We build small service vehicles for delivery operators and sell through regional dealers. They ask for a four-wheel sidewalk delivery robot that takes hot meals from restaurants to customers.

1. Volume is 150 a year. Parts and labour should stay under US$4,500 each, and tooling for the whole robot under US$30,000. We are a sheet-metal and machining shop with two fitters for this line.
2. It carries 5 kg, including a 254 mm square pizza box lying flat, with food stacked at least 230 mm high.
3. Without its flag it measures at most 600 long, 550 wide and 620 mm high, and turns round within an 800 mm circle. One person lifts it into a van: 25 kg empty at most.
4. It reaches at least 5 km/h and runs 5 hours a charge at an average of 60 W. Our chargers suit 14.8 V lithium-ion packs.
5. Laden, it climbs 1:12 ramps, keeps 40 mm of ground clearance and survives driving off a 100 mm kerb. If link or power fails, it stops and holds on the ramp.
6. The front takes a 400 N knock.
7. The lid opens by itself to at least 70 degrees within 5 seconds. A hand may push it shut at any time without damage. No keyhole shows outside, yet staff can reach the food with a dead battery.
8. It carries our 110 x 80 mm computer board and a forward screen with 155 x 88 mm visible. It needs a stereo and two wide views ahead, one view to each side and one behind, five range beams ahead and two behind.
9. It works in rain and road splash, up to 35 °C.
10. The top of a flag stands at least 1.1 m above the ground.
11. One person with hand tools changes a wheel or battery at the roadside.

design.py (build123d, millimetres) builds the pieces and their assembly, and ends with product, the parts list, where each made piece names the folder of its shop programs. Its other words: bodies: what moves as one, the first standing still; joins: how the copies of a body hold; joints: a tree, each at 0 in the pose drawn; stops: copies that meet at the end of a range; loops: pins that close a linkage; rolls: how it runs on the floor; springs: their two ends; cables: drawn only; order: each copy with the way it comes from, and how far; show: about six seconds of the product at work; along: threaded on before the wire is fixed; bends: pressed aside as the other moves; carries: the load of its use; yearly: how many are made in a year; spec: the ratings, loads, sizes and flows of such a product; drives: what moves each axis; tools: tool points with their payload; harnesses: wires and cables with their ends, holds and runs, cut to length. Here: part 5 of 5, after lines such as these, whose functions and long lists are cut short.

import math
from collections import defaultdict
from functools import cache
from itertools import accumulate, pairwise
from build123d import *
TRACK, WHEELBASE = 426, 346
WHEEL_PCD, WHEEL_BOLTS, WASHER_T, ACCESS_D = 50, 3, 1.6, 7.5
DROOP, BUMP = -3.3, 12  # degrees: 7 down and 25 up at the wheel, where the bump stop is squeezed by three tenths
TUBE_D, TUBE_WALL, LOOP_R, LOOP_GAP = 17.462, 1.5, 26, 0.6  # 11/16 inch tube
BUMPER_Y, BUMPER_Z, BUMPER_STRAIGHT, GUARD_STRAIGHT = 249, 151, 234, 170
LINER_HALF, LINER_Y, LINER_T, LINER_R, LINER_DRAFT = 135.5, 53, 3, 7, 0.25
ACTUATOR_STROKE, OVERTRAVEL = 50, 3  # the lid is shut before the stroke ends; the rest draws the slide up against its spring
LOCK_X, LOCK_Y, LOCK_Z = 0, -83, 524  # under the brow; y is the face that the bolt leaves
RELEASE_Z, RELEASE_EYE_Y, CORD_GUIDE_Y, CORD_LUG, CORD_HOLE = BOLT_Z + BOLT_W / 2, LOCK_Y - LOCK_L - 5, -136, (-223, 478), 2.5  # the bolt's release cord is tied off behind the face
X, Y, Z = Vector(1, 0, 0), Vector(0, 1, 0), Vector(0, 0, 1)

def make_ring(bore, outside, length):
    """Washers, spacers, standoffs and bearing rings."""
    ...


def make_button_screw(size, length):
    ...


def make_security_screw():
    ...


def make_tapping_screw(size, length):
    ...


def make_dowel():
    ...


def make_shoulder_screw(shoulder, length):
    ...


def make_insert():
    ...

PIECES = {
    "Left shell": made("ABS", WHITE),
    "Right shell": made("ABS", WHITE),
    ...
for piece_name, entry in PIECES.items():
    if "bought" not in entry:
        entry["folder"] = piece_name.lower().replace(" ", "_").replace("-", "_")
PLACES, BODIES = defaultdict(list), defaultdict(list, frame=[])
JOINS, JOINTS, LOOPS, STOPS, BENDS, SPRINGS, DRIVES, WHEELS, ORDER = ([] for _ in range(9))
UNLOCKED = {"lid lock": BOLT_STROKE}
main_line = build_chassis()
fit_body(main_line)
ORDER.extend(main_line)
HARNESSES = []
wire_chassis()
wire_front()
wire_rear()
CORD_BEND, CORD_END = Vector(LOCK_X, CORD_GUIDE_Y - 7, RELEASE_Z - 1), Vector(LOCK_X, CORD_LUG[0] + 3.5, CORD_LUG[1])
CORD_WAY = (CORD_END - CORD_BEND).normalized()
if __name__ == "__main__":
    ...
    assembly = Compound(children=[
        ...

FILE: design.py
        *[place * make_button_screw(6, 35) for place in PLACES["Screw M6x35"]],  # Screw M6x35
        *[place * make_ring(6.4, 12, WASHER_T) for place in PLACES["Washer M6"]],  # Washer M6
        *[place * make_button_screw(5, 20) for place in PLACES["Hub screw"]],  # Hub screw
        *[place * make_tapping_screw(2.2, 13) for place in PLACES["Hood screw"]],  # Hood screw
        *[place * make_tapping_screw(2.2, 6.5) for place in PLACES["Tapping screw 2.2x6.5"]],  # Tapping screw 2.2x6.5
        *[place * make_tapping_screw(2.2, 9.5) for place in PLACES["Tapping screw 2.2x9.5"]],  # Tapping screw 2.2x9.5
        *[place * make_tapping_screw(2.9, 9.5) for place in PLACES["Tapping screw 2.9x9.5"]],  # Tapping screw 2.9x9.5
        *[place * make_tapping_screw(2.9, 13) for place in PLACES["Tapping screw 2.9x13"]],  # Tapping screw 2.9x13
        *[place * make_tapping_screw(2.9, 16) for place in PLACES["Tapping screw 2.9x16"]],  # Tapping screw 2.9x16
        *[place * make_tapping_screw(3.9, 22) for place in PLACES["Tapping screw 3.9x22"]],  # Tapping screw 3.9x22
        *[place * make_shoulder_screw(8, 10) for place in PLACES["Shoulder screw 8x10"]],  # Shoulder screw 8x10
        *[place * make_security_screw() for place in PLACES["Security screw"]],  # Security screw
        *[place * make_insert() for place in PLACES["Insert M3"]],  # Insert M3
        *[place * make_dowel() for place in PLACES["Dowel"]],  # Dowel
    ])

product = {
    "name": "Sidewalk delivery robot",
    "yearly": 150,
    "pieces": PIECES,
    "bodies": dict(BODIES),
    "joins": JOINS,
    "joints": JOINTS,
    "loops": LOOPS,
    "stops": STOPS,
    "bends": BENDS,
    "springs": SPRINGS,
    "drives": DRIVES,
    "rolls": {"along": [0, -1, 0], "wheels": WHEELS},
    "tools": [{"on": "Liner-1", "at": [0, LINER_Y, 330], "payload_kg": 5}],
    "carries": [{"on": ["Liner-1"], "newtons": 50}],
    "harnesses": HARNESSES,
    "cables": [  # with the face off, a finger hooks this cord and draws the bolt; without power the lid then lifts against the relief spring
        {"d": 1.5, "finish": "red fabric", "through": [
            ["lock bolt", [LOCK_X, RELEASE_EYE_Y - 3, RELEASE_Z], -Y], ["frame", [LOCK_X, CORD_GUIDE_Y - 3, RELEASE_Z], -Y], ["frame", CORD_BEND, CORD_WAY], ["frame", CORD_END, CORD_WAY]]},
    ],
    "order": ORDER,
    "show": [
        {"move": {"roll": 200}, "seconds": 0.8},
        {"move": {"roll": 300, "front right suspension": BUMP - 3, "front left suspension": BUMP - 3}, "seconds": 0.4, "steady": True},
        {"move": {"roll": 400, "front right suspension": 0, "front left suspension": 0}, "seconds": 0.4, "steady": True},
        {"move": {"roll": 300 + WHEELBASE, "rear right suspension": BUMP - 3, "rear left suspension": BUMP - 3}, "seconds": 0.8, "steady": True},
        {"move": {"roll": 750, "rear right suspension": 0, "rear left suspension": 0}, "seconds": 0.6},
        {"move": UNLOCKED, "seconds": 0.2},
        {"move": {"lid opener": OVERTRAVEL, "lid relief": -OVERTRAVEL}, "seconds": 0.3},
        {"move": {"lid opener": ACTUATOR_STROKE, "lid relief": -OVERTRAVEL}, "seconds": 4},
        {"move": {"lid opener": OVERTRAVEL, "lid relief": -OVERTRAVEL}, "seconds": 4},
        {"move": {"lid opener": 0, "lid relief": 0}, "seconds": 0.3},
        {"move": {"lid lock": 0}, "seconds": 0.2},
    ],
    "spec": {
        "grams": 20000,
        "volts": 14.8,
        "watts": 60,
        "run_hours": 5,
        "loads": [{"on": "Bumper-1", "newtons": 400, "way": [0, 1, 0], "at": [0, -BUMPER_Y - TUBE_D / 2, BUMPER_Z + LOOP_R]}],  # a knock of 2 g
    },
}
